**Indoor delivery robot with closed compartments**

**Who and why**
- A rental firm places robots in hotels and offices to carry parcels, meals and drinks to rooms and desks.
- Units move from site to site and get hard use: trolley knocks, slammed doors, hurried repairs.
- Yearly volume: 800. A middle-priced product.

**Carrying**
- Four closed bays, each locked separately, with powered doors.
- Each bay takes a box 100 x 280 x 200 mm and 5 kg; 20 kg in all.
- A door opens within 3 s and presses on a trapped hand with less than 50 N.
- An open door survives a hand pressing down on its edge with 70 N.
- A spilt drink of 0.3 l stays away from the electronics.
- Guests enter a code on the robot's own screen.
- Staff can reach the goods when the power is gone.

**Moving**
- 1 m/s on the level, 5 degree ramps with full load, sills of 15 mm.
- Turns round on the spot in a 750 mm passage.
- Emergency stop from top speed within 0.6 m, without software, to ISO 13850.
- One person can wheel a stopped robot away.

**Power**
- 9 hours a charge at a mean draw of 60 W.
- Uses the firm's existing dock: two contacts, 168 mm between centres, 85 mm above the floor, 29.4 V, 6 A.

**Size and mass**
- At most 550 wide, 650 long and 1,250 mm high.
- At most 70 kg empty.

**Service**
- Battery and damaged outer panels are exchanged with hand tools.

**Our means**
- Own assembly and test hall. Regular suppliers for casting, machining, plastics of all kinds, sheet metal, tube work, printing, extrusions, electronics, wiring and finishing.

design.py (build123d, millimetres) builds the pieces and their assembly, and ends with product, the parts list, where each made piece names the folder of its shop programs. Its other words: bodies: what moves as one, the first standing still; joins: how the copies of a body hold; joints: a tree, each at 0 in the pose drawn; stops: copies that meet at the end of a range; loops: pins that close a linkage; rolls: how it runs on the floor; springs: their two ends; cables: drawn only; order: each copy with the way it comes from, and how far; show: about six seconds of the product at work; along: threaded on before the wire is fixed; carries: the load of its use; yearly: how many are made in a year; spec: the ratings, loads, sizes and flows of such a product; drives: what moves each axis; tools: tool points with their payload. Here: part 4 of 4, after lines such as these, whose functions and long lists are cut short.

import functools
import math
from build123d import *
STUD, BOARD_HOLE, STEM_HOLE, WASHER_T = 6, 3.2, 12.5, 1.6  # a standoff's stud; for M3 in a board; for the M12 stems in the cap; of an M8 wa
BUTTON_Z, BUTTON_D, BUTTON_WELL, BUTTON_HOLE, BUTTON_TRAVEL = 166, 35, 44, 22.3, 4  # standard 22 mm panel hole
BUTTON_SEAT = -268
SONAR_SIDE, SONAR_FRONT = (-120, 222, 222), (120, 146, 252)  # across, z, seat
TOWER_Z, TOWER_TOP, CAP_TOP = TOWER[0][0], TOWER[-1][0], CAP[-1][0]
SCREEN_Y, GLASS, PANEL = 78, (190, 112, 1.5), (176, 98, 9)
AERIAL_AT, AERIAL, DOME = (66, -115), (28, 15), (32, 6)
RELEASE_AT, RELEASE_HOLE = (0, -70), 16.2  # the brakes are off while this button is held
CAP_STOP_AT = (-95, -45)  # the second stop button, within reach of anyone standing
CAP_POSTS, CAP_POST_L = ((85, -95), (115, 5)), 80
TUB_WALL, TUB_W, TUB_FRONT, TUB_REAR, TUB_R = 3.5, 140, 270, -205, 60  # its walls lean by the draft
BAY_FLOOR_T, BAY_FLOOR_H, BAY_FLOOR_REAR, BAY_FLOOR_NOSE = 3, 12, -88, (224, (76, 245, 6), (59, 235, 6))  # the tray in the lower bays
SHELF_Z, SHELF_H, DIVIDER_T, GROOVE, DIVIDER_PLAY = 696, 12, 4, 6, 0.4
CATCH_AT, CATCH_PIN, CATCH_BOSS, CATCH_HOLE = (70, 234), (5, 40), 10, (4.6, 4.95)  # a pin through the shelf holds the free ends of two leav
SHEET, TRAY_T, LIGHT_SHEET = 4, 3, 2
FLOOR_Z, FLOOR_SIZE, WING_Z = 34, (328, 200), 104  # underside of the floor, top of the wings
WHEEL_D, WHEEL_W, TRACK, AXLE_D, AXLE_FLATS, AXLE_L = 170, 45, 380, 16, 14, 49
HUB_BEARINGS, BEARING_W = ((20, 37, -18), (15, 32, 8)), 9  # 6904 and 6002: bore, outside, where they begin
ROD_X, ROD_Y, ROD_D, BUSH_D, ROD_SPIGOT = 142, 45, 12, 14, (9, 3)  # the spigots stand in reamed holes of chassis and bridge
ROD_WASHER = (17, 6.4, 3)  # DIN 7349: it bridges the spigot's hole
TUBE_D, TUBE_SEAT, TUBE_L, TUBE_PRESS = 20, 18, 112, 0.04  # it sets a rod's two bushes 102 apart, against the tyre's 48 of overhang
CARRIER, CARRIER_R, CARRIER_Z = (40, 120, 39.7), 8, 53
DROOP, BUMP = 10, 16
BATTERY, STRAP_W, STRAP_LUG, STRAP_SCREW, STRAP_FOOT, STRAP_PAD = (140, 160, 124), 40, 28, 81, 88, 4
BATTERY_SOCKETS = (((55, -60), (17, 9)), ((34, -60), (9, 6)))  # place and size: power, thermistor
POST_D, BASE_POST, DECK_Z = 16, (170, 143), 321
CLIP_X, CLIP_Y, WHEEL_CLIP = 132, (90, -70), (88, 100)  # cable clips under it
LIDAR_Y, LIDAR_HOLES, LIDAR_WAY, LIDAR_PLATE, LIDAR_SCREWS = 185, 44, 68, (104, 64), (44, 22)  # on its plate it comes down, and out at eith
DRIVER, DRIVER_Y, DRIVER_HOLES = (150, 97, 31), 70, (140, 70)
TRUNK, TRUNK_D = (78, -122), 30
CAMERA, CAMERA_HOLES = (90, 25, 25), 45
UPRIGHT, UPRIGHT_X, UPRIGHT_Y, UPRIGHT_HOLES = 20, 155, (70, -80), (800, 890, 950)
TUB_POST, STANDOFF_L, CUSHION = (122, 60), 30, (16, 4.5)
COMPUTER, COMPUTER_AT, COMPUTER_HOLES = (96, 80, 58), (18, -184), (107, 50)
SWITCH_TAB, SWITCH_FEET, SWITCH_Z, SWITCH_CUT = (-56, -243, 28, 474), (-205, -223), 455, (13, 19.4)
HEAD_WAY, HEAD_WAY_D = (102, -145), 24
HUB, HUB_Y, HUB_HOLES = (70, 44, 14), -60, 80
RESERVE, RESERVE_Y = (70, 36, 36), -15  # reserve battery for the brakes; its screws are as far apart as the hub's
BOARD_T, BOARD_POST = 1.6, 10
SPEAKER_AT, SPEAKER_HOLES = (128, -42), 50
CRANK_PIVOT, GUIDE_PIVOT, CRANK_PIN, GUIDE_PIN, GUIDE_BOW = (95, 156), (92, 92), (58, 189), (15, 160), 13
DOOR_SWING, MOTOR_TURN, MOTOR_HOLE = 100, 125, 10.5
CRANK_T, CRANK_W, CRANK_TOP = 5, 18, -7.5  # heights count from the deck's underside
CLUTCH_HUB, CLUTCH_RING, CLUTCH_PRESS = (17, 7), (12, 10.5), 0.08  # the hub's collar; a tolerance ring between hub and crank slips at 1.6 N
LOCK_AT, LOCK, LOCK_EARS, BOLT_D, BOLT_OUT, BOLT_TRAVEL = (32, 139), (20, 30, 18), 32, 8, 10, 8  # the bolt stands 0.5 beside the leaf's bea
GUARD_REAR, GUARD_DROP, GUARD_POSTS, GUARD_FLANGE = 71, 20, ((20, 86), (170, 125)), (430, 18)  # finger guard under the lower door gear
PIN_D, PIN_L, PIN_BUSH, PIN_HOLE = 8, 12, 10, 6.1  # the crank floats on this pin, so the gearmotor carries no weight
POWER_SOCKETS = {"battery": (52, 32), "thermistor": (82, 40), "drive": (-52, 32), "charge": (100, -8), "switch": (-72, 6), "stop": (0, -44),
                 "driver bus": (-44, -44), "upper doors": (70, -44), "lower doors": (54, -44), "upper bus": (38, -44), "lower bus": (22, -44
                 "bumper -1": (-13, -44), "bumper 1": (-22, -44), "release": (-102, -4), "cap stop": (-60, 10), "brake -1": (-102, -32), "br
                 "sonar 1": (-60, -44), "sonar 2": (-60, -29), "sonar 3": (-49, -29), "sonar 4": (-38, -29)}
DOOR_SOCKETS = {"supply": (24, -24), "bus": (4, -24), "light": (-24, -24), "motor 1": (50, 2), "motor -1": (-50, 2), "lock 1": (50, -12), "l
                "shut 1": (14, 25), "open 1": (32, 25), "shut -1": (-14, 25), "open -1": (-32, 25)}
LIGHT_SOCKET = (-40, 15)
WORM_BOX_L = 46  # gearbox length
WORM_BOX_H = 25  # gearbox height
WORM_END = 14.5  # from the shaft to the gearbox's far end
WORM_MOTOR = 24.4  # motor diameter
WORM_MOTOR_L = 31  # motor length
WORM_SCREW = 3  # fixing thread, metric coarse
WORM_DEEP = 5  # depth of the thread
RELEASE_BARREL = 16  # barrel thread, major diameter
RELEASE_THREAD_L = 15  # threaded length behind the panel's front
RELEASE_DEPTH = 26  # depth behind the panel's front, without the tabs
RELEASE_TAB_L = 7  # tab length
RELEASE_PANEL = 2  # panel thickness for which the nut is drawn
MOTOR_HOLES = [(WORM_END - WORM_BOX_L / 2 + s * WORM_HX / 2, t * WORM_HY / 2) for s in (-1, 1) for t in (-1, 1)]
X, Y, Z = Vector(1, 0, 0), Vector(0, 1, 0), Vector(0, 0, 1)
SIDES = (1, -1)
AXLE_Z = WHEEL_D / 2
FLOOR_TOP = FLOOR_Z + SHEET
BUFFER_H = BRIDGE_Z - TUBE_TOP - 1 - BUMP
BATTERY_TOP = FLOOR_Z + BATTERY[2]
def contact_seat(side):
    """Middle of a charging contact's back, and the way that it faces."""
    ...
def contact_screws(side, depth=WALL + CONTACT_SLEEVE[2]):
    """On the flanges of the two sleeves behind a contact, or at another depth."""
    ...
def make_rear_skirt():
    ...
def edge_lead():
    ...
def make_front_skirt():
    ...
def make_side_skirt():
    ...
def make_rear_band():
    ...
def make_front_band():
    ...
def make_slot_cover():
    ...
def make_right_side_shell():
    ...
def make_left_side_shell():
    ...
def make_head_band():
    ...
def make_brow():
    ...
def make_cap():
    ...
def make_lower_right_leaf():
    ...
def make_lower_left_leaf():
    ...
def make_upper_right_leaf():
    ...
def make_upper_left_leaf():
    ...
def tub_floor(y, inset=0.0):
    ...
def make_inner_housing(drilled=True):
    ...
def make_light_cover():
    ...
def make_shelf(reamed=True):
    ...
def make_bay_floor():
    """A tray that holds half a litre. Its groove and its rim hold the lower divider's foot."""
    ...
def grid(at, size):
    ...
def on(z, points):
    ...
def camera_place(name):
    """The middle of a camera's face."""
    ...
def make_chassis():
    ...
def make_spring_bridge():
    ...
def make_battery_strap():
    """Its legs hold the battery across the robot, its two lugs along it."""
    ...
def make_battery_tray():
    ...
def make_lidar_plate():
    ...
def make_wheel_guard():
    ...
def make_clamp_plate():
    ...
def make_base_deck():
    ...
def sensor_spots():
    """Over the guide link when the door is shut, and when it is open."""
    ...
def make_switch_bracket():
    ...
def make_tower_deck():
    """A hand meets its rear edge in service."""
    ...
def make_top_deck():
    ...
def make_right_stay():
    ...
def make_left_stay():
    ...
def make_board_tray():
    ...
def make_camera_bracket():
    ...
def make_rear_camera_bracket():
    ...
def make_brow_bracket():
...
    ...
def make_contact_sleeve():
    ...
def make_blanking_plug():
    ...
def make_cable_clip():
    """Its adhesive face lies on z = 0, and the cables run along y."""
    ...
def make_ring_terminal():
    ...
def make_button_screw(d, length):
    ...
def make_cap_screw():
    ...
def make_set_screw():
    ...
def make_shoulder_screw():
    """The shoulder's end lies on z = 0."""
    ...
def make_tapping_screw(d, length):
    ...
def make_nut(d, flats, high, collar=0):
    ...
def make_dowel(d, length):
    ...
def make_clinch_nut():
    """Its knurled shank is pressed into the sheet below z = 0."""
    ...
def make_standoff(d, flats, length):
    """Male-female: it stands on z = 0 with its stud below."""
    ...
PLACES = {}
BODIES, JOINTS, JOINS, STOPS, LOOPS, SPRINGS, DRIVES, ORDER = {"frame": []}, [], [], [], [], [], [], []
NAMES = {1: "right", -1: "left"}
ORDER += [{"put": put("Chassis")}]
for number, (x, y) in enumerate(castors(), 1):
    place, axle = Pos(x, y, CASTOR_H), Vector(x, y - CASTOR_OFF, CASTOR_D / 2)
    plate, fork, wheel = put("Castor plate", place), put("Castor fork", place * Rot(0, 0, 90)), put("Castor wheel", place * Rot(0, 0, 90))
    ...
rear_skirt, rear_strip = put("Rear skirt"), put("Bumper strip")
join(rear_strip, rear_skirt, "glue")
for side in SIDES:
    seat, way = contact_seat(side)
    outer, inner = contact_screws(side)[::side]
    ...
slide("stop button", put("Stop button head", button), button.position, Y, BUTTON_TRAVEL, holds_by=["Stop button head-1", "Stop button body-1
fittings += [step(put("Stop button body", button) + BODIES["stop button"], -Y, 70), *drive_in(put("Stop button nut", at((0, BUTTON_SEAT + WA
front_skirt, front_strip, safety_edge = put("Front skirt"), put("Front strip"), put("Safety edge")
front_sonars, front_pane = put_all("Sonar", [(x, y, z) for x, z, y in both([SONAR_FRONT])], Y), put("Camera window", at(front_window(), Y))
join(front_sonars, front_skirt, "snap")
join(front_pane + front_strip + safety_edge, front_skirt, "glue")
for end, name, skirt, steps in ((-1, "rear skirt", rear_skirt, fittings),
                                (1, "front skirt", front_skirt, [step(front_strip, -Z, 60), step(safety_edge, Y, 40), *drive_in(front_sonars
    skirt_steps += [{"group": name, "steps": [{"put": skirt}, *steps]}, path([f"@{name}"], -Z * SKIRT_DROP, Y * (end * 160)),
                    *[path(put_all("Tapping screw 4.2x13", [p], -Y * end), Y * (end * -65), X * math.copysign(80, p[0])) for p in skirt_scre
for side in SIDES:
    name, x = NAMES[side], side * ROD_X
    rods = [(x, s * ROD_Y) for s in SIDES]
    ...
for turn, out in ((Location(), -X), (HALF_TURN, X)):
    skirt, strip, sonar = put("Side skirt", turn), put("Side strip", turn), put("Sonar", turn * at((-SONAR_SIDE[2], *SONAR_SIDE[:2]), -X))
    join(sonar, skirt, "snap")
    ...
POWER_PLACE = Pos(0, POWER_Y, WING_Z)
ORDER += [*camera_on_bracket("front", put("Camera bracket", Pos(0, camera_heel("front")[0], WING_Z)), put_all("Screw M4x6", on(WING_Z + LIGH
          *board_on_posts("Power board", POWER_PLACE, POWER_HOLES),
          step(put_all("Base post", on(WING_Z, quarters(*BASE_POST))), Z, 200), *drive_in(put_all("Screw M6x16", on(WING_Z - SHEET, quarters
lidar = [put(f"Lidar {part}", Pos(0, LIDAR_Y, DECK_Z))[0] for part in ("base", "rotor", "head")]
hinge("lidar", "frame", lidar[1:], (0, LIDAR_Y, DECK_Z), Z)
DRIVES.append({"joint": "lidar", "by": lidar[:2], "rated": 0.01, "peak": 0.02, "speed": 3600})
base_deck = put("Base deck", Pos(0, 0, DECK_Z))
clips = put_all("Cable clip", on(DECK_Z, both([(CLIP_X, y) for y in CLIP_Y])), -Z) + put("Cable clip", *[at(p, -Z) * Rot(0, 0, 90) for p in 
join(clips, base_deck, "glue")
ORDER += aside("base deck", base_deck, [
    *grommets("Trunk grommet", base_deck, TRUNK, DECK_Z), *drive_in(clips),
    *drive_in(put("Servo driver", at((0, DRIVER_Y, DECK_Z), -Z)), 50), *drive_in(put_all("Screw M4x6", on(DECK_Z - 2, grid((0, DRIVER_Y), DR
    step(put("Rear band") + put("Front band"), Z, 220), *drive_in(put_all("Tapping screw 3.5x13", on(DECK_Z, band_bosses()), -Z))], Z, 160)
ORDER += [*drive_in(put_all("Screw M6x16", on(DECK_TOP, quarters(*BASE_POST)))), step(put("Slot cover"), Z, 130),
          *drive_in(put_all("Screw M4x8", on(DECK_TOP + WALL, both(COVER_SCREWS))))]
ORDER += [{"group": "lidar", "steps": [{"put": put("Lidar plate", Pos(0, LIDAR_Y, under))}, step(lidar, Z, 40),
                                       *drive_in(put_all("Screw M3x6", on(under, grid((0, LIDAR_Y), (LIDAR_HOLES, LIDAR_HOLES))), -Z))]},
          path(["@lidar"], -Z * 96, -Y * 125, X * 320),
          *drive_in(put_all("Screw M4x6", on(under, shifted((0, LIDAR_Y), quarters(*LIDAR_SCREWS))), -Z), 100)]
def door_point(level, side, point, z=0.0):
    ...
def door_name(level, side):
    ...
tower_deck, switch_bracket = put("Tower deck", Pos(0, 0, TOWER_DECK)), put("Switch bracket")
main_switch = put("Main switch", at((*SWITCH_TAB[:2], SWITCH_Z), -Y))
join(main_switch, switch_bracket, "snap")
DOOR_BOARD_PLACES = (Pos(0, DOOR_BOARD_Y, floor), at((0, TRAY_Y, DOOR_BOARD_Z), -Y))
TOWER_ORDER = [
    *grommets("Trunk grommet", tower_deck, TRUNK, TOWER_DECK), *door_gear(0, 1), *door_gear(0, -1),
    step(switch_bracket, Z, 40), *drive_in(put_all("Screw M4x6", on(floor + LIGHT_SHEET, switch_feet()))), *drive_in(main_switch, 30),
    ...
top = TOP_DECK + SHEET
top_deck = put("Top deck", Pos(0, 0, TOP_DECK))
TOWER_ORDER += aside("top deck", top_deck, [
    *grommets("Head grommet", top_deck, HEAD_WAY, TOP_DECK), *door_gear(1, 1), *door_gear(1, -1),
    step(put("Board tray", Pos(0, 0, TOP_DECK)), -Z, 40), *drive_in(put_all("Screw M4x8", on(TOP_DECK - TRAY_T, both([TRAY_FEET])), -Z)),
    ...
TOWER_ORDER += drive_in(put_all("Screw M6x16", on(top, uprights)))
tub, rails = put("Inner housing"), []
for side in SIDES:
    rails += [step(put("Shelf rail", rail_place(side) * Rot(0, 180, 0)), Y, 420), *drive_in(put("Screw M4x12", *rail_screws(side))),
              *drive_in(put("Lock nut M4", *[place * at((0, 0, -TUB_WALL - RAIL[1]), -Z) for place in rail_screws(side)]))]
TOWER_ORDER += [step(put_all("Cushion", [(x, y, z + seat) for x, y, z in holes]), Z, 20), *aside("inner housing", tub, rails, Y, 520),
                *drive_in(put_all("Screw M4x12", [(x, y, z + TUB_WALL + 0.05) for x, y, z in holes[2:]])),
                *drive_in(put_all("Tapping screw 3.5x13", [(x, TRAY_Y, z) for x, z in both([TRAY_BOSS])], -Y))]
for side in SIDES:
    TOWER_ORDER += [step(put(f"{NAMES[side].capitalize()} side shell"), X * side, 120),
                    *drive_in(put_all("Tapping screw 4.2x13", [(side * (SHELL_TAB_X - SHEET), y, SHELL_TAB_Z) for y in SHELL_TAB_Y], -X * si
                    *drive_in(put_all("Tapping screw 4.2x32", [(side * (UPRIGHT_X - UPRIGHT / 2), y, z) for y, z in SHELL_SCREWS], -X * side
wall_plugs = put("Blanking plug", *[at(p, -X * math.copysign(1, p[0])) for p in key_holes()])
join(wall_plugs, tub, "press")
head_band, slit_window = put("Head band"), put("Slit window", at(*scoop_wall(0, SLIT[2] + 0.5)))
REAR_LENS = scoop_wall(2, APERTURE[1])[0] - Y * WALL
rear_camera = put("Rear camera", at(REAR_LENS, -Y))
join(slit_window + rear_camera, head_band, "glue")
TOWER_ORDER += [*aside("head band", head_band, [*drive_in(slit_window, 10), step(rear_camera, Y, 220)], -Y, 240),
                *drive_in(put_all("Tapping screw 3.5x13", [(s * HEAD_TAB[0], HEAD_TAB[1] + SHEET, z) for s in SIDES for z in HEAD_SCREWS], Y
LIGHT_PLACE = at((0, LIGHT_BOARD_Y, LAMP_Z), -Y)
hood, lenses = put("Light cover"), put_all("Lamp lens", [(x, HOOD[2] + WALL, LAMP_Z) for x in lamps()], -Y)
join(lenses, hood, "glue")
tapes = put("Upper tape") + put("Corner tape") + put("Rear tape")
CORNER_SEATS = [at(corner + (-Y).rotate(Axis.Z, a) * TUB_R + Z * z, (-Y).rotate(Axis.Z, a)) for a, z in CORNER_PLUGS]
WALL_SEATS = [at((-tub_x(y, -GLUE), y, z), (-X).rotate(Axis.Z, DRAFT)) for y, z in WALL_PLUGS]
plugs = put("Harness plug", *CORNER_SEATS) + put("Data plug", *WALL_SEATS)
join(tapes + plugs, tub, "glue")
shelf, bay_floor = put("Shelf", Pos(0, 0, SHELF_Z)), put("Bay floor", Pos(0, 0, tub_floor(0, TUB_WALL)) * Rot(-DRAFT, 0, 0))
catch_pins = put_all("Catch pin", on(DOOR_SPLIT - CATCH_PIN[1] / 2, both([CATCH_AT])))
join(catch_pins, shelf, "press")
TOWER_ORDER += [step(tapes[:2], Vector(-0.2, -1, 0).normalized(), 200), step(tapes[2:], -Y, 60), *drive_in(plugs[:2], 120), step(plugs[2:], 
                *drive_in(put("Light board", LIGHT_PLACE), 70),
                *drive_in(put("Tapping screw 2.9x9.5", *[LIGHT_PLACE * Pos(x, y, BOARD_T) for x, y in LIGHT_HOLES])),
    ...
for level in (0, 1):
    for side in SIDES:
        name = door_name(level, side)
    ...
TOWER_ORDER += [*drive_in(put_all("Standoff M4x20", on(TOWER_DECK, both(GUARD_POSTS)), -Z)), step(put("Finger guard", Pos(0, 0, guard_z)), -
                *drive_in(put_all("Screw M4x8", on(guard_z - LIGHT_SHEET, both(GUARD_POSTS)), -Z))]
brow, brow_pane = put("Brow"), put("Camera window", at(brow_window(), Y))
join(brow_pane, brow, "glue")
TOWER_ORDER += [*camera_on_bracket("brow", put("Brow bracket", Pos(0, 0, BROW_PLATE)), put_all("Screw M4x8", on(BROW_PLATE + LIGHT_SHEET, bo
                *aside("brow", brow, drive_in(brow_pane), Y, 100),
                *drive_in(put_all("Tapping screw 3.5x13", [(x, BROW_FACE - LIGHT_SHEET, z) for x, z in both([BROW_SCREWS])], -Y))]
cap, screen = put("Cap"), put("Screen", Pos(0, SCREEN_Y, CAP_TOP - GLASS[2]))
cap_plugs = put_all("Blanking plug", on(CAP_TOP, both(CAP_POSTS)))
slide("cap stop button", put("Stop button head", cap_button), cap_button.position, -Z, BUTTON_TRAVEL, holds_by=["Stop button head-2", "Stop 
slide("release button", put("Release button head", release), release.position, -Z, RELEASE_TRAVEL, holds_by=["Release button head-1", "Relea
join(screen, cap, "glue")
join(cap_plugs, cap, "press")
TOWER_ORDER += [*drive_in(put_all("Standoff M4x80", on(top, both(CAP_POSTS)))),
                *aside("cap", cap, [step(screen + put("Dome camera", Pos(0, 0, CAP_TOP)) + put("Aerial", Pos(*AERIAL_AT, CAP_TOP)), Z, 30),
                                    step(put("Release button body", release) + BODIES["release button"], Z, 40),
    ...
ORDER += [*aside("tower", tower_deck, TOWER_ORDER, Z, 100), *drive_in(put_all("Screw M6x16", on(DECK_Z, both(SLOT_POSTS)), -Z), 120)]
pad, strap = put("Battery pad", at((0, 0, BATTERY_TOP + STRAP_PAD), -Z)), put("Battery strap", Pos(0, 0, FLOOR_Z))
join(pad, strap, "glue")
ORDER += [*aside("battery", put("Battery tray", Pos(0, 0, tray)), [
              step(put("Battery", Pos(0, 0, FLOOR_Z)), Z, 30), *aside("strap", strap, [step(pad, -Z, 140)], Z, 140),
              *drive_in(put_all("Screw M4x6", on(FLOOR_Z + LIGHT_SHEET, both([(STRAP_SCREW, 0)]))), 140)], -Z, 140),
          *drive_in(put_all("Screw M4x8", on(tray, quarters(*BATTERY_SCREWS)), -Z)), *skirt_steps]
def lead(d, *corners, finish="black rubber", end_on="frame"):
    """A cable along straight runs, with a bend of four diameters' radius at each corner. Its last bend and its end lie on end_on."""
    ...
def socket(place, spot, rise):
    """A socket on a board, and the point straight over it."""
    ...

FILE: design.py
def power(name, z):
    return socket(POWER_PLACE, POWER_SOCKETS[name], z - WING_Z - BOARD_POST - BOARD_T)


def door_socket(level, name):
    return socket(DOOR_BOARD_PLACES[level], DOOR_SOCKETS[name], (15, 30)[level])


def clipped(side, k):
    """From front to rear through the clips under the base deck, clear of the battery's way."""
    return [(side * (CLIP_X + 4.4 * (k % 2) - 2.2), y, DECK_Z - 4 - 4 * (k // 2)) for y in (CLIP_Y[0] + 35, CLIP_Y[1] - 35)]


def riser(side, dx, dy, low, high):
    """Up through the base deck, the neck and the tower deck."""
    return [(side * TRUNK[0] + dx, TRUNK[1] + dy, z) for z in (low, high)]


def head_way(side, dx, dy, high):
    return [(side * (HEAD_WAY[0] + dx), HEAD_WAY[1] + dy, z) for z in (950, high)]


def plug_end(seat, half, rise=0):
    return (seat * Pos(0, half + math.copysign(rise, half), 6)).position


def contact_lead(side):
    outer, inner = contact_screws(side)[::side]
    inward, way = (inner - outer).normalized(), contact_seat(side)[1]
    start = inner + inward * 18 - way * 2.8
    return lead(3, start, start + inward * 16, (side * 27, -256, 135), (side * 27, -232, 145), *power("charge", 145)[::-1], finish=("red rubber", "black rubber")[side < 0])

def door_leads(level, side):
    where = functools.partial(door_point, level, side)
    tail = Vector(-side * math.cos(math.radians(MOTOR_TURN)), -math.sin(math.radians(MOTOR_TURN)))
    up = lambda dx, dy, z: head_way(side, dx, dy, z) if level else []
    leads = []
    for pole, finish in zip(SIDES, ("red rubber", "black rubber")):
        beside = X * (1.2 * pole * side)
        tag = where(CRANK_PIVOT, SHEET + WORM_BOX_H / 2) + tail * (WORM_BOX_L - WORM_END + WORM_MOTOR_L + 7) + Z.cross(tail) * (side * pole * WORM_MOTOR * 0.33)
        run = [*door_socket(level, f"motor {side}"), *up(4, 0, 1024), *([(side * 152, -85, 1024), (side * 158, 0, 1022)] if level else [(side * 120, 0, 433),
                (side * 133, 55, 428)])]
        leads.append(lead(1.8, *[Vector(*p) + beside for p in run], tag + tail * 14, tag, finish=finish))
    for k, (name, spot) in enumerate(zip(("shut", "open"), sensor_spots())):
        over = [(side * (62 + 4 * k), y, 1017) for y in (-105, 20)] if level else [(side * (30 + 6 * k), 70, 433)]
        leads.append(lead(2.5, *door_socket(level, f"{name} {side}"), *up(-3, 6 * k - 3, 1017), *over, where(spot, 26), where(spot, SHEET + 6)))
    lock = where((LOCK_AT[0] + 5, LOCK_AT[1] - LOCK[1]), SHEET + 13)
    over = [(side * 50, -105, 1012), (side * 48, -10, 1010)] if level else [(side * 62, -20, 432), (side * 50, 45, 424)]
    return [*leads, lead(2.5, *door_socket(level, f"lock {side}"), *up(-6.2, 0, 1012), *over, lock - Y * 30, lock)]


def harness():
    pc = lambda y, z: (COMPUTER_AT[0] - COMPUTER[0] / 2, y, z)
    near_pc = lambda y, z: (-62, y, z)
    hub = lambda x, high: [(x, HUB_Y, top + HUB[2]), (x, HUB_Y, high)]
    driver_y, driver_z, shaft_end = DRIVER_Y - DRIVER[1] / 2, DECK_Z - 17, (TRACK - WHEEL_W) / 2 - AXLE_L
    behind = lambda name, reach: [(camera_place(name) * Pos(38, -CAMERA[1] - out, 0)).position for out in (reach, 0)]
    channel = lambda dx: [(dx - UPRIGHT_X, UPRIGHT_Y[1] - UPRIGHT / 2 + 2, z) for z in (520, 900)]
    leads = [
        *[lead(d, (*spot, BATTERY_TOP - 8), (*spot, z), *power(name, z)[::-1]) for (spot, _), name, d, z in zip(BATTERY_SOCKETS, ("battery", "thermistor"), (7, 2.5), (195, 180))],
        lead(7, *power("drive", driver_z), (-52, driver_y, driver_z)),
        lead(4, *power("driver bus", driver_z - 5), (-30, driver_y, driver_z - 5)),
        lead(4, (0, BUTTON_SEAT + 43, BUTTON_Z), (0, -208, BUTTON_Z), power("stop", BUTTON_Z)[0]),
        lead(3, (-10, -260, 34), (-10, -249, 34), (-12, -252, 136), *power("bumper -1", 136)[::-1]),
        lead(3, edge_lead(), edge_lead() - Y * 22, (0, 256, 116), (54, 252, 120), (54, 226, 122), (54, 226, 190), (112, 175, 300), *clipped(1, 2), (112, -150, 255), *power("bumper 1", 250)[::-1]),
        *[contact_lead(side) for side in SIDES],
        *[lead(5.5, *[(s * x, WHEEL_CLIP[1], DECK_Z - 6) for x in (64, 118)], (s * 106, 112, 170), (s * 102, 8, 160), (s * 95, 1.1, AXLE_Z), (s * shaft_end, 1.1, AXLE_Z),
               end_on=f"{NAMES[s]} carrier") for s in SIDES],
        *[lead(2, *power(f"brake {s}", 176), (s * 100, -112, 176), (s * 102, -12, 160), (s * 95, -2.8, AXLE_Z), (s * shaft_end, -2.8, AXLE_Z), end_on=f"{NAMES[s]} carrier") for s in SIDES],
        lead(3, (18 - SONAR_SIDE[2], *SONAR_SIDE[:2]), (-125, -120, 222), *power("sonar 1", 222)[::-1]),
        lead(3, (SONAR_SIDE[2] - 18, -SONAR_SIDE[0], SONAR_SIDE[1]), (150, 120, 222), (146, 150, 300), *clipped(1, 3), (122, -160, 235),
             *power("sonar 4", 222)[::-1]),
        *[lead(3, (s * SONAR_FRONT[0], SONAR_FRONT[2] - 18, SONAR_FRONT[1]), (s * 120, 195, 146), (s * 128, 195, 316), *clipped(s, 1), (s * 126, -165, 212),
               *power(name, 212)[::-1])
          for s, name in ((-1, "sonar 2"), (1, "sonar 3"))],
        # to the foot of the tower
        lead(5, *power("computer", 200), *riser(-1, 6, -4, 270, 440), near_pc(-165, 440), pc(-172, 440)),
        *[lead(2.2, *[Vector(*p) + X * (1.5 * s) for p in (*power("switch", 190), *riser(-1, -4, -6, 260, 455), (-62, -195, 455))],
               (SWITCH_TAB[0], SWITCH_TAB[1] + 19, SWITCH_Z + 3.5 * (1 + s)), finish="red rubber") for s in SIDES],
        lead(4, (0, LIDAR_Y, DECK_Z), (0, LIDAR_Y, 298), (-108, 150, 306), *clipped(-1, 2), (-104, -128, 284), *riser(-1, 3, 6, 284, 452), near_pc(-155, 452), pc(-160, 452)),
        lead(4, *behind("front", 58)[::-1], (38, 185, 280), (-112, 165, 314), *clipped(-1, 0), (-112, -135, 272),
             *riser(-1, -5, 3, 272, 428), near_pc(-178, 428), pc(-186, 428)),
        lead(5, *power("lower doors", 200), *riser(1, -6, 1, 280, 434), door_socket(0, "supply")[1] - Y * 14, door_socket(0, "supply")[0]),
        lead(3, door_socket(0, "bus")[0], door_socket(0, "bus")[1], (50, -105, 434), *riser(1, 0, 7, 275, 434)[::-1], *power("lower bus", 205)[::-1]),
        # supply and bus of the upper doors, up the right side through two plugs
        lead(5, *power("upper doors", 200), *riser(1, 5, -3, 280, 465), (148, -128, 478), (148, -140, 528), (130, -192, 552),
             plug_end(CORNER_SEATS[0], -12, 60), plug_end(CORNER_SEATS[0], -12)),
        lead(3, *power("upper bus", 215), *riser(1, -1, -7, 290, 455), (152, -132, 470), (152, -150, 540), plug_end(CORNER_SEATS[1], -12, 60), plug_end(CORNER_SEATS[1], -12)),
        lead(5, plug_end(CORNER_SEATS[0], 12), plug_end(CORNER_SEATS[0], 12, 18), (128, -190, 700), (141, -160, 712), (142, -152, 865), (112, -184, 884),
             *door_socket(1, "supply")[::-1]),
        lead(3, plug_end(CORNER_SEATS[1], 12), plug_end(CORNER_SEATS[1], 12, 18), (148, -165, 705), (150, -150, 885), (100, -188, 906), (50, -194, 872),
             *door_socket(1, "bus")[::-1]),
        # supply and data of the head, up the left side through two plugs
        lead(5, pc(-150, 458), (-85, -140, 474), (-140, -124, 476), plug_end(WALL_SEATS[0], -9, 26), plug_end(WALL_SEATS[0], -9)),
        lead(5, plug_end(WALL_SEATS[0], 9), plug_end(WALL_SEATS[0], 9, 25), (-141, -112, 700), (-142, -100, 800), plug_end(WALL_SEATS[1], -9, 25),
             plug_end(WALL_SEATS[1], -9)),
        lead(6, plug_end(WALL_SEATS[1], 9), plug_end(WALL_SEATS[1], 9, 22), (-128, -172, 902), (-70, -205, 884), (0, -210, 908), (70, -202, 890),
             (101, -172, 905), *head_way(1, 0, -5, 1040),
             (32, -100, 1040), *hub(32, 1040)[::-1]),
        lead(3, *hub(16, 1060), (16, 50, 1060), (16, 50, CAP_TOP - GLASS[2] - PANEL[2])),
        lead(3, *hub(8, 1040), (30, 90, 1050), *behind("brow", 22)),
        lead(3, *hub(-24, 1045), (-38, -125, 1064), *behind("rear", 25)),
        lead(2.5, *hub(-16, 1022), (-42, -130, 1022), (-42, -186, 1007), REAR_LENS + Y * 10 - X * 8),
        lead(3, *hub(-8, 1050), (0, 0, 1050), (0, 0, CAP_TOP - 14)),
        # the aerial's two coaxial leads and the release button's lead, up the channel of the left rear upright
        *[lead(2.8, pc(-196 - 10 * k, 452), (-80, -196 - 10 * k, 470), (-88, -160 - 4 * k, 478), (-155 - 3 * k, -136 - 4 * k, 486), *channel(-3.2 * k), (-146 - 3 * k, -130 - 3 * k, 922),
               *head_way(-1, 1.5 - 3 * k, -6.5, 1040 + 4 * k), (0, -100 - 4 * k, 1046), *[(AERIAL_AT[0], AERIAL_AT[1] + 1.5 - 3 * k, z) for z in (1050, CAP_TOP - 14)]) for k in (0, 1)],
        lead(2.5, *power("release", 200), *riser(-1, -1, -2, 250, 470), (-152, -124, 484), *channel(3.2), (-143, -126, 924), *head_way(-1, 2, 6, 1035),
             (*RELEASE_AT, 1040), (*RELEASE_AT, CAP_TOP - RELEASE_DEPTH - RELEASE_TAB_L)),
        # from the release button on to the reserve battery
        lead(2.5, *[(4, RESERVE_Y, z) for z in (top + RESERVE[2], 1046)], *[(RELEASE_AT[0] + 4, RELEASE_AT[1], z) for z in (1046, CAP_TOP - RELEASE_DEPTH - RELEASE_TAB_L)]),
        # the cap's stop button has a cable of its own, tied behind the same upright
        lead(2.5, *power("cap stop", 215), *riser(-1, 2, -7, 275, 480), (-148.5, -128, 492), *[(-148.3, -93, z) for z in (528, 900)], (-139.5, -130, 924),
             *head_way(-1, 0, 0, 1042), (*CAP_STOP_AT, 1042), (*CAP_STOP_AT, CAP_TOP - 43)),
        *[lead(2.5, (s * HUB[0] / 2, HUB_Y + 12, top + 9), (s * (SPEAKER_AT[0] - 15.5), HUB_Y + 12, top + 9)) for s in SIDES],
        lead(3, (LIGHT_PLACE * Pos(*LIGHT_SOCKET, BOARD_T + 3)).position, *[(LIGHT_SOCKET[0], y, z) for y, z in ((-218.5, 822), (-209.7, 838), (-209.7, 880))],
             door_socket(1, "light")[1] + Y * 2, door_socket(1, "light")[0])]
    return leads + [cable for level in (0, 1) for side in SIDES for cable in door_leads(level, side)]


def copies(piece, shape):
    return [place * shape for place in PLACES[piece]]


if __name__ == "__main__":
    assembly = Compound(children=[
        *copies("Chassis", make_chassis()),  # Chassis
        *copies("Spring bridge", make_spring_bridge()),  # Spring bridge
        *copies("Battery strap", make_battery_strap()),  # Battery strap
        *copies("Battery tray", make_battery_tray()),  # Battery tray
        *copies("Wheel guard", make_wheel_guard()),  # Wheel guard
        *copies("Clamp plate", make_clamp_plate()),  # Clamp plate
        *copies("Wheel carrier", make_wheel_carrier()),  # Wheel carrier
        *copies("Guide rod", make_guide_rod()),  # Guide rod
        *copies("Guide tube", make_guide_tube()),  # Guide tube
        *copies("Suspension spring", make_suspension_spring()),  # Suspension spring
        *copies("Base post", make_base_post()),  # Base post
        *copies("Slot post", make_slot_post()),  # Slot post
        *copies("Base deck", make_base_deck()),  # Base deck
        *copies("Lidar plate", make_lidar_plate()),  # Lidar plate
        *copies("Tower deck", make_tower_deck()),  # Tower deck
        *copies("Top deck", make_top_deck()),  # Top deck
        *copies("Upright", make_upright()),  # Upright
        *copies("Right stay", make_right_stay()),  # Right stay
        *copies("Left stay", make_left_stay()),  # Left stay
        *copies("Board tray", make_board_tray()),  # Board tray
        *copies("Camera bracket", make_camera_bracket()),  # Camera bracket
        *copies("Rear camera bracket", make_rear_camera_bracket()),  # Rear camera bracket
        *copies("Brow bracket", make_brow_bracket()),  # Brow bracket
        *copies("Switch bracket", make_switch_bracket()),  # Switch bracket
        *copies("Finger guard", make_finger_guard()),  # Finger guard
        *copies("Bay floor", make_bay_floor()),  # Bay floor
        *copies("Bearing block", make_bearing_block()),  # Bearing block
        *copies("Pivot sleeve", make_pivot_sleeve()),  # Pivot sleeve
        *copies("Door stop", make_door_stop()),  # Door stop
        *copies("Clutch hub", make_clutch_hub()),  # Clutch hub
        *copies("Door crank", make_door_crank()),  # Door crank
        *copies("Guide link", make_guide_link()),  # Guide link
        *copies("Door arm", make_door_arm()),  # Door arm
        *copies("Right leaf bracket", make_right_leaf_bracket()),  # Right leaf bracket
        *copies("Left leaf bracket", make_left_leaf_bracket()),  # Left leaf bracket
        *copies("Shelf rail", make_shelf_rail()),  # Shelf rail
        *copies("Charging contact", make_charging_contact()),  # Charging contact
        *copies("Rear skirt", make_rear_skirt()),  # Rear skirt
        *copies("Front skirt", make_front_skirt()),  # Front skirt
        *copies("Side skirt", make_side_skirt()),  # Side skirt
        *copies("Rear band", make_rear_band()),  # Rear band
        *copies("Front band", make_front_band()),  # Front band
        *copies("Slot cover", make_slot_cover()),  # Slot cover
        *copies("Right side shell", make_right_side_shell()),  # Right side shell
        *copies("Left side shell", make_left_side_shell()),  # Left side shell
        *copies("Head band", make_head_band()),  # Head band
        *copies("Brow", make_brow()),  # Brow
        *copies("Cap", make_cap()),  # Cap
        *copies("Lower right leaf", make_lower_right_leaf()),  # Lower right leaf
        *copies("Lower left leaf", make_lower_left_leaf()),  # Lower left leaf
        *copies("Upper right leaf", make_upper_right_leaf()),  # Upper right leaf
        *copies("Upper left leaf", make_upper_left_leaf()),  # Upper left leaf
        *copies("Inner housing", make_inner_housing()),  # Inner housing
        *copies("Light cover", make_light_cover()),  # Light cover
        *copies("Shelf", make_shelf()),  # Shelf
        *copies("Lower divider", make_lower_divider()),  # Lower divider
        *copies("Upper divider", make_upper_divider()),  # Upper divider
        *copies("Camera window", make_camera_window()),  # Camera window
        *copies("Slit window", make_slit_window()),  # Slit window
        *copies("Lamp lens", make_lamp_lens()),  # Lamp lens
        *copies("Power board", make_power_board()),  # Power board
        *copies("Door board", make_door_board()),  # Door board
        *copies("Light board", make_light_board()),  # Light board
        *copies("Castor plate", make_castor_plate()),  # Castor plate
        *copies("Castor fork", make_castor_fork()),  # Castor fork
        *copies("Castor wheel", make_castor_wheel()),  # Castor wheel
        *copies("Bumper strip", make_bumper_strip()),  # Bumper strip
        *copies("Safety edge", make_safety_edge()),  # Safety edge
        *copies("Contact sleeve", make_contact_sleeve()),  # Contact sleeve
        *copies("Ring terminal", make_ring_terminal()),  # Ring terminal
        *copies("Stop button head", make_stop_button_head()),  # Stop button head
        *copies("Stop button body", make_stop_button_body()),  # Stop button body
        *copies("Stop button nut", ring(29, 22, 6)),  # Stop button nut
        *copies("Release button body", make_release_body()),  # Release button body
        *copies("Release button head", make_release_button()),  # Release button head
        *copies("Release button nut", make_release_nut()),  # Release button nut
        *copies("Sonar", make_sonar()),  # Sonar
        *copies("Carrier bush", make_flanged_bush(ROD_D, BUSH_D, 12, 20)),  # Carrier bush
        *copies("Hub motor stator", make_hub_motor_stator()),  # Hub motor stator
        *copies("Hub motor shaft", make_hub_motor_shaft()),  # Hub motor shaft
        *copies("Hub motor winding", make_hub_motor_winding()),  # Hub motor winding
        *copies("Hub motor encoder", make_hub_motor_encoder()),  # Hub motor encoder
        *copies("Hub motor brake", make_hub_motor_brake()),  # Hub motor brake
        *copies("Hub motor brake lining", make_hub_motor_brake_lining()),  # Hub motor brake lining
        *copies("Hub motor rotor", make_hub_motor_rotor()),  # Hub motor rotor
        *copies("Hub motor magnets", make_hub_motor_magnets()),  # Hub motor magnets
        *copies("Hub motor cover", make_hub_motor_cover()),  # Hub motor cover
        *copies("Hub motor inner bearing", make_hub_bearing(*HUB_BEARINGS[0])),  # Hub motor inner bearing
        *copies("Hub motor outer bearing", make_hub_bearing(*HUB_BEARINGS[1])),  # Hub motor outer bearing
        *copies("Hub motor tyre", make_hub_motor_tyre()),  # Hub motor tyre
        *copies("Droop ring", ring(22, 0.97 * ROD_D, CARRIER_Z - 1 - DROOP - FLOOR_TOP)),  # Droop ring
        *copies("Bump buffer", ring(TUBE_D, 0.97 * ROD_D, BUFFER_H)),  # Bump buffer
        *copies("Side strip", make_side_strip()),  # Side strip
        *copies("Front strip", make_front_strip()),  # Front strip
        *copies("Depth camera", make_depth_camera()),  # Depth camera
        *copies("Lidar base", make_lidar_base()),  # Lidar base
        *copies("Lidar rotor", make_lidar_rotor()),  # Lidar rotor
        *copies("Lidar head", make_lidar_head()),  # Lidar head
        *copies("Cable clip", make_cable_clip()),  # Cable clip
        *copies("Trunk grommet", make_grommet(TRUNK_D)),  # Trunk grommet
        *copies("Servo driver", make_servo_driver()),  # Servo driver
        *copies("Main switch", make_main_switch()),  # Main switch
        *copies("Door gearbox", make_worm_gearbox()),  # Door gearbox
        *copies("Door motor", make_worm_motor()),  # Door motor
        *copies("Door motor tags", make_worm_tags()),  # Door motor tags
        *copies("Door motor shaft", make_worm_shaft()),  # Door motor shaft
        *copies("Crank bush", make_flanged_bush(PIN_D, PIN_BUSH, 5.5, 15)),  # Crank bush
        *copies("Pivot bush", make_flanged_bush(ROD_D, BUSH_D, 9, 20)),  # Pivot bush
        *copies("Door sensor", make_door_sensor()),  # Door sensor
        *copies("Door lock", make_door_lock()),  # Door lock
        *copies("Door bolt", make_door_bolt()),  # Door bolt
        *copies("Clutch ring", ring(CLUTCH_RING[0] + CLUTCH_PRESS, CLUTCH_RING[1] - CLUTCH_PRESS, CRANK_T)),  # Clutch ring
        *copies("Computer", make_computer()),  # Computer
        *copies("Head grommet", make_grommet(HEAD_WAY_D)),  # Head grommet
        *copies("USB hub", make_usb_hub()),  # USB hub
        *copies("Reserve battery", make_reserve_battery()),  # Reserve battery
        *copies("Speaker", make_speaker()),  # Speaker
        *copies("Cushion", ring(CUSHION[0], 4.5, CUSHION[1])),  # Cushion
        *copies("Blanking plug", make_blanking_plug()),  # Blanking plug
        *copies("Rear camera", make_rear_camera()),  # Rear camera
        *copies("Upper tape", make_tape(0)),  # Upper tape
        *copies("Corner tape", make_tape(1)),  # Corner tape
        *copies("Rear tape", make_tape(2)),  # Rear tape
        *copies("Harness plug", make_plug(20, 24, TUB_R)),  # Harness plug
        *copies("Data plug", make_plug(20, 18)),  # Data plug
        *copies("Screen", make_screen()),  # Screen
        *copies("Dome camera", make_dome_camera()),  # Dome camera
        *copies("Aerial", make_aerial()),  # Aerial
        *copies("Battery", make_battery()),  # Battery
        *copies("Battery pad", pane(STRAP_W, 140, STRAP_PAD + 1.5, 2)),  # Battery pad
        *copies("Cap screw M6x20", make_cap_screw()),  # Cap screw M6x20
        *copies("Catch pin", make_dowel(*CATCH_PIN)),  # Catch pin
        *copies("Clinch nut M8", make_clinch_nut()),  # Clinch nut M8
        *copies("Lock nut M4", make_nut(4, 7, 3.2, 1.8)),  # Lock nut M4
        *copies("Nut M6", make_nut(6, 10, 5.2)),  # Nut M6
        *copies("Screw M3x10", make_button_screw(3, 10)),  # Screw M3x10
        *copies("Screw M3x6", make_button_screw(3, 6)),  # Screw M3x6
        *copies("Screw M3x8", make_button_screw(3, 8)),  # Screw M3x8
        *copies("Screw M4x10", make_button_screw(4, 10)),  # Screw M4x10
        *copies("Screw M4x12", make_button_screw(4, 12)),  # Screw M4x12
        *copies("Screw M4x16", make_button_screw(4, 16)),  # Screw M4x16
        *copies("Screw M4x25", make_button_screw(4, 25)),  # Screw M4x25
        *copies("Screw M4x6", make_button_screw(4, 6)),  # Screw M4x6
        *copies("Screw M4x8", make_button_screw(4, 8)),  # Screw M4x8
        *copies("Screw M5x10", make_button_screw(5, 10)),  # Screw M5x10
        *copies("Screw M6x16", make_button_screw(6, 16)),  # Screw M6x16
        *copies("Screw M8x12", make_button_screw(8, 12)),  # Screw M8x12
        *copies("Screw M8x40", make_button_screw(8, 40)),  # Screw M8x40
        *copies("Set screw M4x6", make_set_screw()),  # Set screw M4x6
        *copies("Shoulder screw", make_shoulder_screw()),  # Shoulder screw
        *copies("Standoff M3x10", make_standoff(3, 5.5, BOARD_POST)),  # Standoff M3x10
        *copies("Standoff M4x20", make_standoff(4, 7, GUARD_DROP)),  # Standoff M4x20
        *copies("Standoff M4x30", make_standoff(4, 7, STANDOFF_L)),  # Standoff M4x30
        *copies("Standoff M4x80", make_standoff(4, 7, CAP_POST_L)),  # Standoff M4x80
        *copies("Tapping screw 2.9x9.5", make_tapping_screw(2.9, 9.5)),  # Tapping screw 2.9x9.5
        *copies("Tapping screw 3.5x13", make_tapping_screw(3.5, 13)),  # Tapping screw 3.5x13
        *copies("Tapping screw 4.2x13", make_tapping_screw(4.2, 13)),  # Tapping screw 4.2x13
        *copies("Tapping screw 4.2x32", make_tapping_screw(4.2, 32)),  # Tapping screw 4.2x32
        *copies("Thin nut M12", make_nut(12, 18, 6)),  # Thin nut M12
        *copies("Washer M4", ring(9, 4.3, 0.8)),  # Washer M4
        *copies("Washer M6", ring(*ROD_WASHER)),  # Washer M6
        *copies("Washer M8", ring(16, 8.4, WASHER_T)),  # Washer M8
    ])


def made(name, material, finish):
    return {"folder": name.lower().replace(" ", "_"), "material": material, "finish": finish}


def bought(name, material, finish, grams, *threads):
    return {"bought": name, "material": material, "finish": finish, "grams": grams, **({"threads": list(threads)} if threads else {})}


def thread(male, d, start, way, length, pitch=None):
    return {"male": male, "d": d, "pitch": pitch or {3: 0.5, 4: 0.7, 6: 1, 8: 1.25, 12: 1.75}[d], "from": list(start), "to": list(Vector(*start) + way * length)}


def standoff(d, length, grams):
    return bought(f"hexagon standoff M{d} x {length}, male-female, brass", "brass", "nickel", grams,
                  thread(True, d, (0, 0, 0), -Z, STUD), thread(False, d, (0, 0, length), -Z, min(length - 3, 11)))


SILVER, BLACK = "#b9bac2 paint", "#1c1c1f plastic"
HUB_MOTOR = "hub servo motor 6.5 inch, 24 V, 6 N m rated, 14 N m peak, 200 rpm, 1024-line encoder, spring-applied brake 5 N m 24 V 8 W, solid tyre"
CASTOR = "short-trail swivel castor for mobile robots, top plate 77 x 67, 75 x 25 polyurethane, trail 20, 75 kg"
DOOR_MOTOR = "worm gear motor 24 V 10 rpm, 1 N m, 46 x 32, shaft 6 mm"
LIDAR = "2D lidar with brushless scan motor, 5 V 2.5 W, 10 Hz, 25 m, USB"
STOP_BUTTON = "latching stop button 22 mm, flush red 35 mm head in a yellow collar, 2 NC, 10 A"
PUSH_BUTTON = "panel push button 16 mm, momentary, flush, 3 A"
DOOR_LOCK = "solenoid bolt 24 V 4 W, power to lock, spring return, stroke 8, 500 N side load, with bolt contact"
TAPE = "yellow PVC harness tape 50 mm"
DOOR_CRANKS, DOOR_BOLTS = ([f"{door_name(level, side)} {part}" for level in (1, 0) for side in SIDES] for part in ("crank", "bolt"))

product = {
    "name": "Indoor delivery robot with four closed bays",
    "yearly": 800,
    "pieces": {
        "Chassis": made("Chassis", "mild steel S235", "dark grey paint"),
        "Spring bridge": made("Spring bridge", "mild steel S235", "zinc steel"),
        "Battery strap": made("Battery strap", "mild steel S235", "zinc steel"),
        "Battery tray": made("Battery tray", "mild steel S235", "zinc steel"),
        "Wheel guard": made("Wheel guard", "mild steel S235", "zinc steel"),
        "Clamp plate": made("Clamp plate", "mild steel S235", "zinc steel"),
        "Wheel carrier": made("Wheel carrier", "aluminium 6061-T6", "aluminium"),
        "Guide rod": made("Guide rod", "stainless steel 303", "stainless steel"),
        "Guide tube": made("Guide tube", "aluminium 6061-T6", "aluminium"),
        "Suspension spring": made("Suspension spring", "spring steel", "steel"),
        "Base post": made("Base post", "free-cutting steel 11SMnPb30", "zinc steel"),
        "Slot post": made("Slot post", "free-cutting steel 11SMnPb30", "zinc steel"),
        "Base deck": made("Base deck", "mild steel S235", "black paint"),
        "Lidar plate": made("Lidar plate", "mild steel S235", "zinc steel"),
        "Tower deck": made("Tower deck", "mild steel S235", "black paint"),
        "Top deck": made("Top deck", "mild steel S235", "black paint"),
        "Upright": made("Upright", "aluminium 6063-T6", "black paint"),
        "Right stay": made("Right stay", "mild steel S235", "zinc steel"),
        "Left stay": made("Left stay", "mild steel S235", "zinc steel"),
        "Board tray": made("Board tray", "mild steel S235", "black paint"),
        "Camera bracket": made("Camera bracket", "mild steel S235", "black paint"),
        "Rear camera bracket": made("Rear camera bracket", "mild steel S235", "black paint"),
        "Brow bracket": made("Brow bracket", "mild steel S235", "black paint"),
        "Switch bracket": made("Switch bracket", "mild steel S235", "black paint"),
        "Finger guard": made("Finger guard", "aluminium 5052-H32", "black paint"),
        "Bearing block": made("Bearing block", "aluminium 6061-T6", "aluminium"),
        "Pivot sleeve": made("Pivot sleeve", "alloy steel 42CrMo4", "nickel"),
        "Door stop": made("Door stop", "aluminium 6061-T6", "aluminium"),
        "Clutch hub": made("Clutch hub", "free-cutting steel 11SMnPb30", "zinc steel"),

        "Door crank": made("Door crank", "mild steel S235", "zinc steel"),
        "Guide link": made("Guide link", "mild steel S235", "zinc steel"),
        "Door arm": made("Door arm", "mild steel S235", "zinc steel"),
        "Right leaf bracket": made("Right leaf bracket", "mild steel S235", "zinc steel"),
        "Left leaf bracket": made("Left leaf bracket", "mild steel S235", "zinc steel"),
        "Shelf rail": made("Shelf rail", "aluminium 6063-T6", "aluminium"),
        "Charging contact": made("Charging contact", "brass C360", "nickel"),
        "Rear skirt": made("Rear skirt", "ABS", BLACK),
        "Front skirt": made("Front skirt", "ABS", BLACK),
        "Side skirt": made("Side skirt", "ABS", BLACK),
        "Rear band": made("Rear band", "ABS", SILVER),
        "Front band": made("Front band", "ABS", SILVER),
        "Slot cover": made("Slot cover", "ABS", BLACK),
        "Right side shell": made("Right side shell", "ABS", SILVER),
        "Left side shell": made("Left side shell", "ABS", SILVER),
        "Head band": made("Head band", "ABS", SILVER),
        "Brow": made("Brow", "ABS", SILVER),
        "Cap": made("Cap", "PC-ABS", BLACK),
        "Lower right leaf": made("Lower right leaf", "ABS", SILVER),
        "Lower left leaf": made("Lower left leaf", "ABS", SILVER),
        "Upper right leaf": made("Upper right leaf", "ABS", SILVER),
        "Upper left leaf": made("Upper left leaf", "ABS", SILVER),
        "Inner housing": made("Inner housing", "ABS", "#111113 plastic"),
        "Light cover": made("Light cover", "ABS", "#26262b plastic"),
        "Shelf": made("Shelf", "ABS", BLACK),
        "Bay floor": made("Bay floor", "ABS", BLACK),
        "Lower divider": made("Lower divider", "ABS", BLACK),
        "Upper divider": made("Upper divider", "ABS", BLACK),
        "Camera window": made("Camera window", "acrylic", "#101014 plastic"),
        "Slit window": made("Slit window", "acrylic", "#101014 plastic"),
        "Lamp lens": made("Lamp lens", "acrylic", "white plastic"),
        "Power board": made("Power board", "FR4", "green"),
        "Door board": made("Door board", "FR4", "black"),
        "Light board": made("Light board", "FR4", "white"),
        "Hub motor shaft": bought(HUB_MOTOR, "steel", "steel", 150),
        "Hub motor stator": bought(HUB_MOTOR, "steel", "dark grey paint", 800),
        "Hub motor winding": bought(HUB_MOTOR, "copper", "copper", 430),
        "Hub motor encoder": bought(HUB_MOTOR, "FR4", "green", 8),
        "Hub motor brake": bought(HUB_MOTOR, "steel", "steel", 220),
        "Hub motor brake lining": bought(HUB_MOTOR, "steel", "dark grey", 30),
        "Hub motor magnets": bought(HUB_MOTOR, "neodymium", "nickel", 145),
        "Hub motor rotor": bought(HUB_MOTOR, "aluminium", "aluminium", 800),  # with its steel back iron
        "Hub motor cover": bought(HUB_MOTOR, "aluminium", "aluminium", 130),
        "Hub motor inner bearing": bought(HUB_MOTOR, "steel", "steel", 37),
        "Hub motor outer bearing": bought(HUB_MOTOR, "steel", "steel", 30),
        "Hub motor tyre": bought(HUB_MOTOR, "rubber", "black rubber", 470),
        "Castor plate": bought(CASTOR, "zinc steel", "zinc steel", 153),
        "Castor fork": bought(CASTOR, "zinc steel", "zinc steel", 194),
        "Castor wheel": bought(CASTOR, "rubber", "grey", 87),
        "Carrier bush": bought("flanged plain bush 12 x 14 x 12, flange 20, plastic", "filled pa6 with solid lubricant", "dark grey plastic", 0.9),
        "Pivot bush": bought("flanged plain bush 12 x 14 x 9, flange 20, plastic", "filled pa6 with solid lubricant", "dark grey plastic", 0.8),
        "Crank bush": bought("flanged plain bush 8 x 10 x 5.5, flange 15, plastic", "filled pa6 with solid lubricant", "dark grey plastic", 0.3),
        "Droop ring": bought("rubber washer 11.6 x 22 x 4", "rubber NBR", "black rubber", 1.4),
        "Bump buffer": bought("rubber washer 11.6 x 20 x 4", "rubber NBR", "black rubber", 1),
        "Bumper strip": bought("rubber safety edge with contact strip and 8k2 end resistor, cut to length", "rubber EPDM", "black rubber", 105),  # for feet, when it backs
        "Safety edge": bought("self-adhesive rubber safety edge 40 x 17 with contact strip and 8k2 end resistor, cut to length", "rubber EPDM", "black rubber", 160),
        "Side strip": bought("rubber edge profile, cut to length", "rubber EPDM", "black rubber", 45),
        "Front strip": bought("rubber edge strip, cut to length", "rubber EPDM", "black rubber", 65),
        "Battery": bought("Li-ion battery pack 25.2 V 26 Ah, 40 A, with protection board and thermistor", "abs", "#2456a8 plastic", 4000),
        "Battery pad": bought("self-adhesive EPDM foam pad 140 x 40", "foam", "black rubber", 5),
        "Servo driver": bought("dual servo driver 24 V, 2 x 15 A rated, 30 A peak, CAN, enable input", "aluminium", "black paint", 450),
        "Computer": bought("fanless navigation computer 9 to 36 V 20 W, Wi-Fi, 4G, CAN, inertial unit", "aluminium", "#2a2a2e paint", 750),
        "USB hub": bought("powered USB hub with display link and audio amplifier, 12 V", "aluminium", "black paint", 70),
        "Reserve battery": bought("Li-ion reserve battery 25.2 V 0.8 Ah, 2 A, with protection board, case 70 x 36 x 36 with two ears", "abs", "#2456a8 plastic", 190),
        "Screen": bought("touch screen 8 inch, 5 V 4 W, with cover glass", "glass", "#0d1220 plastic", 290),
        "Speaker": bought("boxed loudspeaker 4 ohm 3 W", "abs", "black plastic", 28),
        "Lidar base": bought(LIDAR, "pc", "black plastic", 120, *[thread(False, 3, p, Z, 6) for p in on(0, grid((0, 0), (LIDAR_HOLES, LIDAR_HOLES)))]),
        "Lidar rotor": bought(LIDAR, "pc", "black plastic", 30),
        "Lidar head": bought(LIDAR, "pc", "black plastic", 40),
        "Depth camera": bought("depth camera 90 x 25 x 25, 5 V 2 W, USB", "aluminium", "dark grey paint", 75, *[thread(False, 3, p, way, 5) for p, way in CAMERA_THREADS]),
        "Rear camera": bought("docking camera module 11 mm, 5 V, USB", "pc", "black plastic", 5),
        "Dome camera": bought("upward fisheye camera, 5 V, USB, M12 stem", "pc", "black plastic", 16, thread(True, 12, (0, 0, 0), -Z, 14)),
        "Aerial": bought("4G and Wi-Fi puck aerial, M12 stem, two coaxial leads with SMA plugs", "abs", "black plastic", 22, thread(True, 12, (0, 0, 0), -Z, 14)),
        "Sonar": bought("ultrasonic sensor 5 V in a rubber sleeve, 16 mm", "rubber", "dark grey plastic", 8),
        "Stop button body": bought(STOP_BUTTON, "pa6", "#e3b51c plastic", 38, thread(True, 22, (0, 0, 0), -Z, 14, 1.5)),
        "Stop button head": bought(STOP_BUTTON, "pa6", "#b8323c plastic", 8),
        "Stop button nut": bought(STOP_BUTTON, "pa6", "grey plastic", 4, thread(False, 22, (0, 0, 0), Z, 6, 1.5)),
        "Release button body": bought(PUSH_BUTTON, "stainless steel 304", "blackened steel", 13.7, thread(True, RELEASE_BARREL, (0, 0, 0), -Z, RELEASE_THREAD_L, 1)),
        "Release button head": bought(PUSH_BUTTON, "stainless steel 304", "blackened steel", 2.3),
        "Release button nut": bought(PUSH_BUTTON, "nickel brass", "nickel", 2.4, thread(False, RELEASE_BARREL, (0, 0, -RELEASE_PANEL), -Z, 3, 1)),
        "Main switch": bought("snap-in rocker switch 21 x 15 for a 2 mm panel, 28 V 10 A", "pa66", "white plastic", 4),
        "Door gearbox": bought(DOOR_MOTOR, "zinc alloy", "zinc alloy", 95, *[thread(False, WORM_SCREW, p, -Z, WORM_DEEP) for p in on(0, MOTOR_HOLES)]),
        "Door motor": bought(DOOR_MOTOR, "nickel steel", "nickel", 52),
        "Door motor tags": bought(DOOR_MOTOR, "brass", "brass", 0.22),
        "Door motor shaft": bought(DOOR_MOTOR, "steel", "steel", 8.6),
        "Door sensor": bought("flat inductive proximity sensor 5 to 30 V, 3 mm range", "pbt", "#d86a1c plastic", 4),
        "Door lock": bought(DOOR_LOCK, "zinc steel", "zinc steel", 48),
        "Door bolt": bought(DOOR_LOCK, "steel", "nickel", 11),
        "Clutch ring": bought("tolerance ring 12 x 5 for a 10.5 seat, slip torque 1.6 N m", "stainless spring steel 301", "stainless steel", 0.3),
        "Shoulder screw": bought("shoulder screw 8 x 12, M6, ISO 7379, 12.9", "alloy steel 12.9", "blackened steel", 11.9, thread(True, 6, (0, 0, -2.6), -Z, 8.4)),
        "Cushion": bought("steel-backed rubber washer 4.5 x 16 x 4.5", "rubber NBR", "black rubber", 2),  # it takes up the slope of the housing's floor
        "Blanking plug": bought("rubber blanking plug 12 x 5", "rubber EPDM", "black rubber", 0.6),
        "Cable clip": bought("self-adhesive cable clip 19 x 19", "pa66", "white plastic", 1),
        "Contact sleeve": bought("flanged compression limiter M4, 6 x 3, flange 10 x 2, brass", "brass", "brass", 1.4),  # the terminal is clamped on metal, not on the skirt
        "Trunk grommet": bought("rubber grommet for a 30 mm hole, 30 x 24, 4 mm panel", "rubber", "black rubber", 4),
        "Head grommet": bought("rubber grommet for a 24 mm hole, 24 x 18, 4 mm panel", "rubber", "black rubber", 3),
        "Ring terminal": bought("insulated ring terminal M4, 2.5 mm2", "copper", "tin", 1),
        "Harness plug": bought("keyed plug pair 4-way 9 A on an adhesive foot", "pa6", "white plastic", 6),
        "Data plug": bought("keyed plug pair 8-way 3 A on an adhesive foot", "pa6", "white plastic", 3),
        **{name: bought(TAPE, "pvc", "#cfb83a plastic", 1) for name in ("Upper tape", "Corner tape", "Rear tape")},
        "Standoff M3x10": standoff(3, BOARD_POST, 2),
        "Standoff M4x20": standoff(4, GUARD_DROP, 7),
        "Standoff M4x30": standoff(4, STANDOFF_L, 10),
        "Standoff M4x80": standoff(4, CAP_POST_L, 28),
        **{name: {"bought": f"ISO7380 {name.split()[-1]}"} for name in PLACES if name.startswith("Screw")},
        **{name: {"bought": f"TAPPING {name.split()[-1]}", "finish": "blackened steel"} for name in PLACES if name.startswith("Tapping")},
        "Cap screw M6x20": {"bought": "ISO4762 M6x20"},
        "Catch pin": {"bought": "ISO2338 5x40"},
        "Set screw M4x6": {"bought": "ISO4026 M4x6"},
        "Lock nut M4": {"bought": "ISO10511 M4"},
        "Nut M6": {"bought": "ISO4032 M6"},
        "Thin nut M12": {"bought": "ISO4035 M12"},
        "Washer M4": {"bought": "ISO7089 M4"},
        "Washer M6": bought("heavy washer DIN 7349 M6, 6.4 x 17 x 3", "zinc steel", "zinc steel", 4.6),
        "Washer M8": {"bought": "ISO7089 M8"},
        "Clinch nut M8": bought("self-clinching nut M8, knurled shank, hole 10.5", "zinc steel", "zinc steel", 3.7, thread(False, 8, (0, 0, -1.4), Z, 6.9)),
    },
    "bodies": BODIES,
    "joins": JOINS,
    "joints": JOINTS,
    "stops": STOPS,
    "loops": LOOPS,
    "springs": SPRINGS,
    "drives": DRIVES,
    "rolls": {"along": list(Y), "wheels": [["right wheel", "Hub motor tyre-1"], ["left wheel", "Hub motor tyre-2"],
            *[[f"castor {k} wheel", f"Castor wheel-{k}"] for k in (1, 2, 3, 4)]]},
    "tools": [{"on": "Shelf-1", "at": [0, 20, SHELF_Z + SHELF_H], "payload_kg": 10},
              {"on": "Bay floor-1", "at": [0, 60, tub_floor(60, TUB_WALL + BAY_FLOOR_T)], "payload_kg": 10}],
    "carries": [{"on": ["Shelf-1"], "newtons": 100}, {"on": ["Bay floor-1"], "newtons": 100}],
    # Rails:
    #   battery 25.2 V, 40 A -> power board, 30 A fuse; its thermistor has a lead of its own. The dock (29.4 V, 6 A) charges it by the two contacts, a 10 A fuse,
    #     a transistor, a shunt and two diodes: the controller ends the charge by current and temperature, and the contacts are dead when undocked.
    #   switched 25.2 V, 5 A fuse: main switch -> computer (20 W, and 20 W for what hangs on it), the 5 V converter, the stop circuit and, by a 2 A fuse,
    #     the door boards' controllers and the four locks (0.17 A each to throw, pulsed down to 1 W to hold).
    #   drive 25.2 V, 30 A peak: relay K1 -> servo driver and, by a 3 A fuse, the door motors. K2 precharges it through 33 ohm; the controller reads it, and will not
    #     restart over a welded contact.
    #   stop circuit, 0.8 A: the NC contacts of both stop buttons, all four in series, feed the coils of K1 and K2, the driver's enable input and both brakes.
    #     The power board's controller switches their returns, and only after a deliberate restart.
    #   5 V, 1 A: power board -> its controller and four sonars. The front safety edge and the rear strip have an input each.
    #   5 V, 0.5 A: each door board -> its controller and four door sensors. The upper one feeds the light board; the lower is the same board, and its light socket is spare.
    #   12 V, 2 A and USB: computer -> lidar and front depth camera; -> hub in the head -> screen, two depth cameras, docking camera, dome camera, speakers.
    #   Two coaxial leads run from the computer's 4G and Wi-Fi radios to the aerial.
    # Wheels: each hub motor has a cable (3 x 1 mm2 and encoder) from the servo driver and a brake lead (0.33 A) from the power board, both through its shaft,
    #   with a loop for the suspension. The brakes are on without current. Their 118 N stop the loaded robot from 1.2 m/s in 0.5 m, at 1.5 m/s2 (its rear castors lift at 1.8),
    #   and hold it on a ramp of 8 degrees. The release button on the cap lifts them so that it can be wheeled away.
    #   The reserve battery feeds that button, and is charged from before the main switch through a diode and 47 ohm, so it stays full when the main battery is flat.
    # Doors: each motor (0.15 A, limited to 0.18 A: 36 N at most at the leaf's edge) has an H-bridge and a shunt on the door board of its level. A rise in current before
    #   the end sensor reverses the leaf, and so does a bolt whose contact shows that it could not go home. A hand slips the clutch with 11 to 48 N.
    #   Either stop button leaves the bays locked; with the main switch off or the battery flat the bolts spring back, but the shut leaves have no grip to open them by.
    # Computer, servo driver, power board and door boards share one CAN bus.
    "cables": harness(),
    "order": ORDER,
    "show": [{"move": {"roll": 500, "lidar": 1440}, "seconds": 2}, {"light": True, "seconds": 0.3}, {"move": {name: BOLT_TRAVEL for name in DOOR_BOLTS}, "seconds": 0.2},
             {"move": {name: DOOR_SWING for name in DOOR_CRANKS[:2]}, "seconds": 1.2}, {"move": {name: DOOR_SWING for name in DOOR_CRANKS[2:]}, "seconds": 1.2},
             {"move": {name: 0 for name in DOOR_CRANKS}, "seconds": 1.2}, {"move": {name: 0 for name in DOOR_BOLTS}, "seconds": 0.2},
             {"move": {"roll": 420, "lidar": 1800, **{f"castor {k} swivel": 180 for k in (1, 2, 3, 4)}}, "seconds": 0.5}, {"move": {"roll": 0, "lidar": 2880},
                     "seconds": 1.2}],
    "spec": {"size": [476, 571, 1113], "grams": 55000, "volts": 25.2, "watts": 60, "run_hours": 9},
}
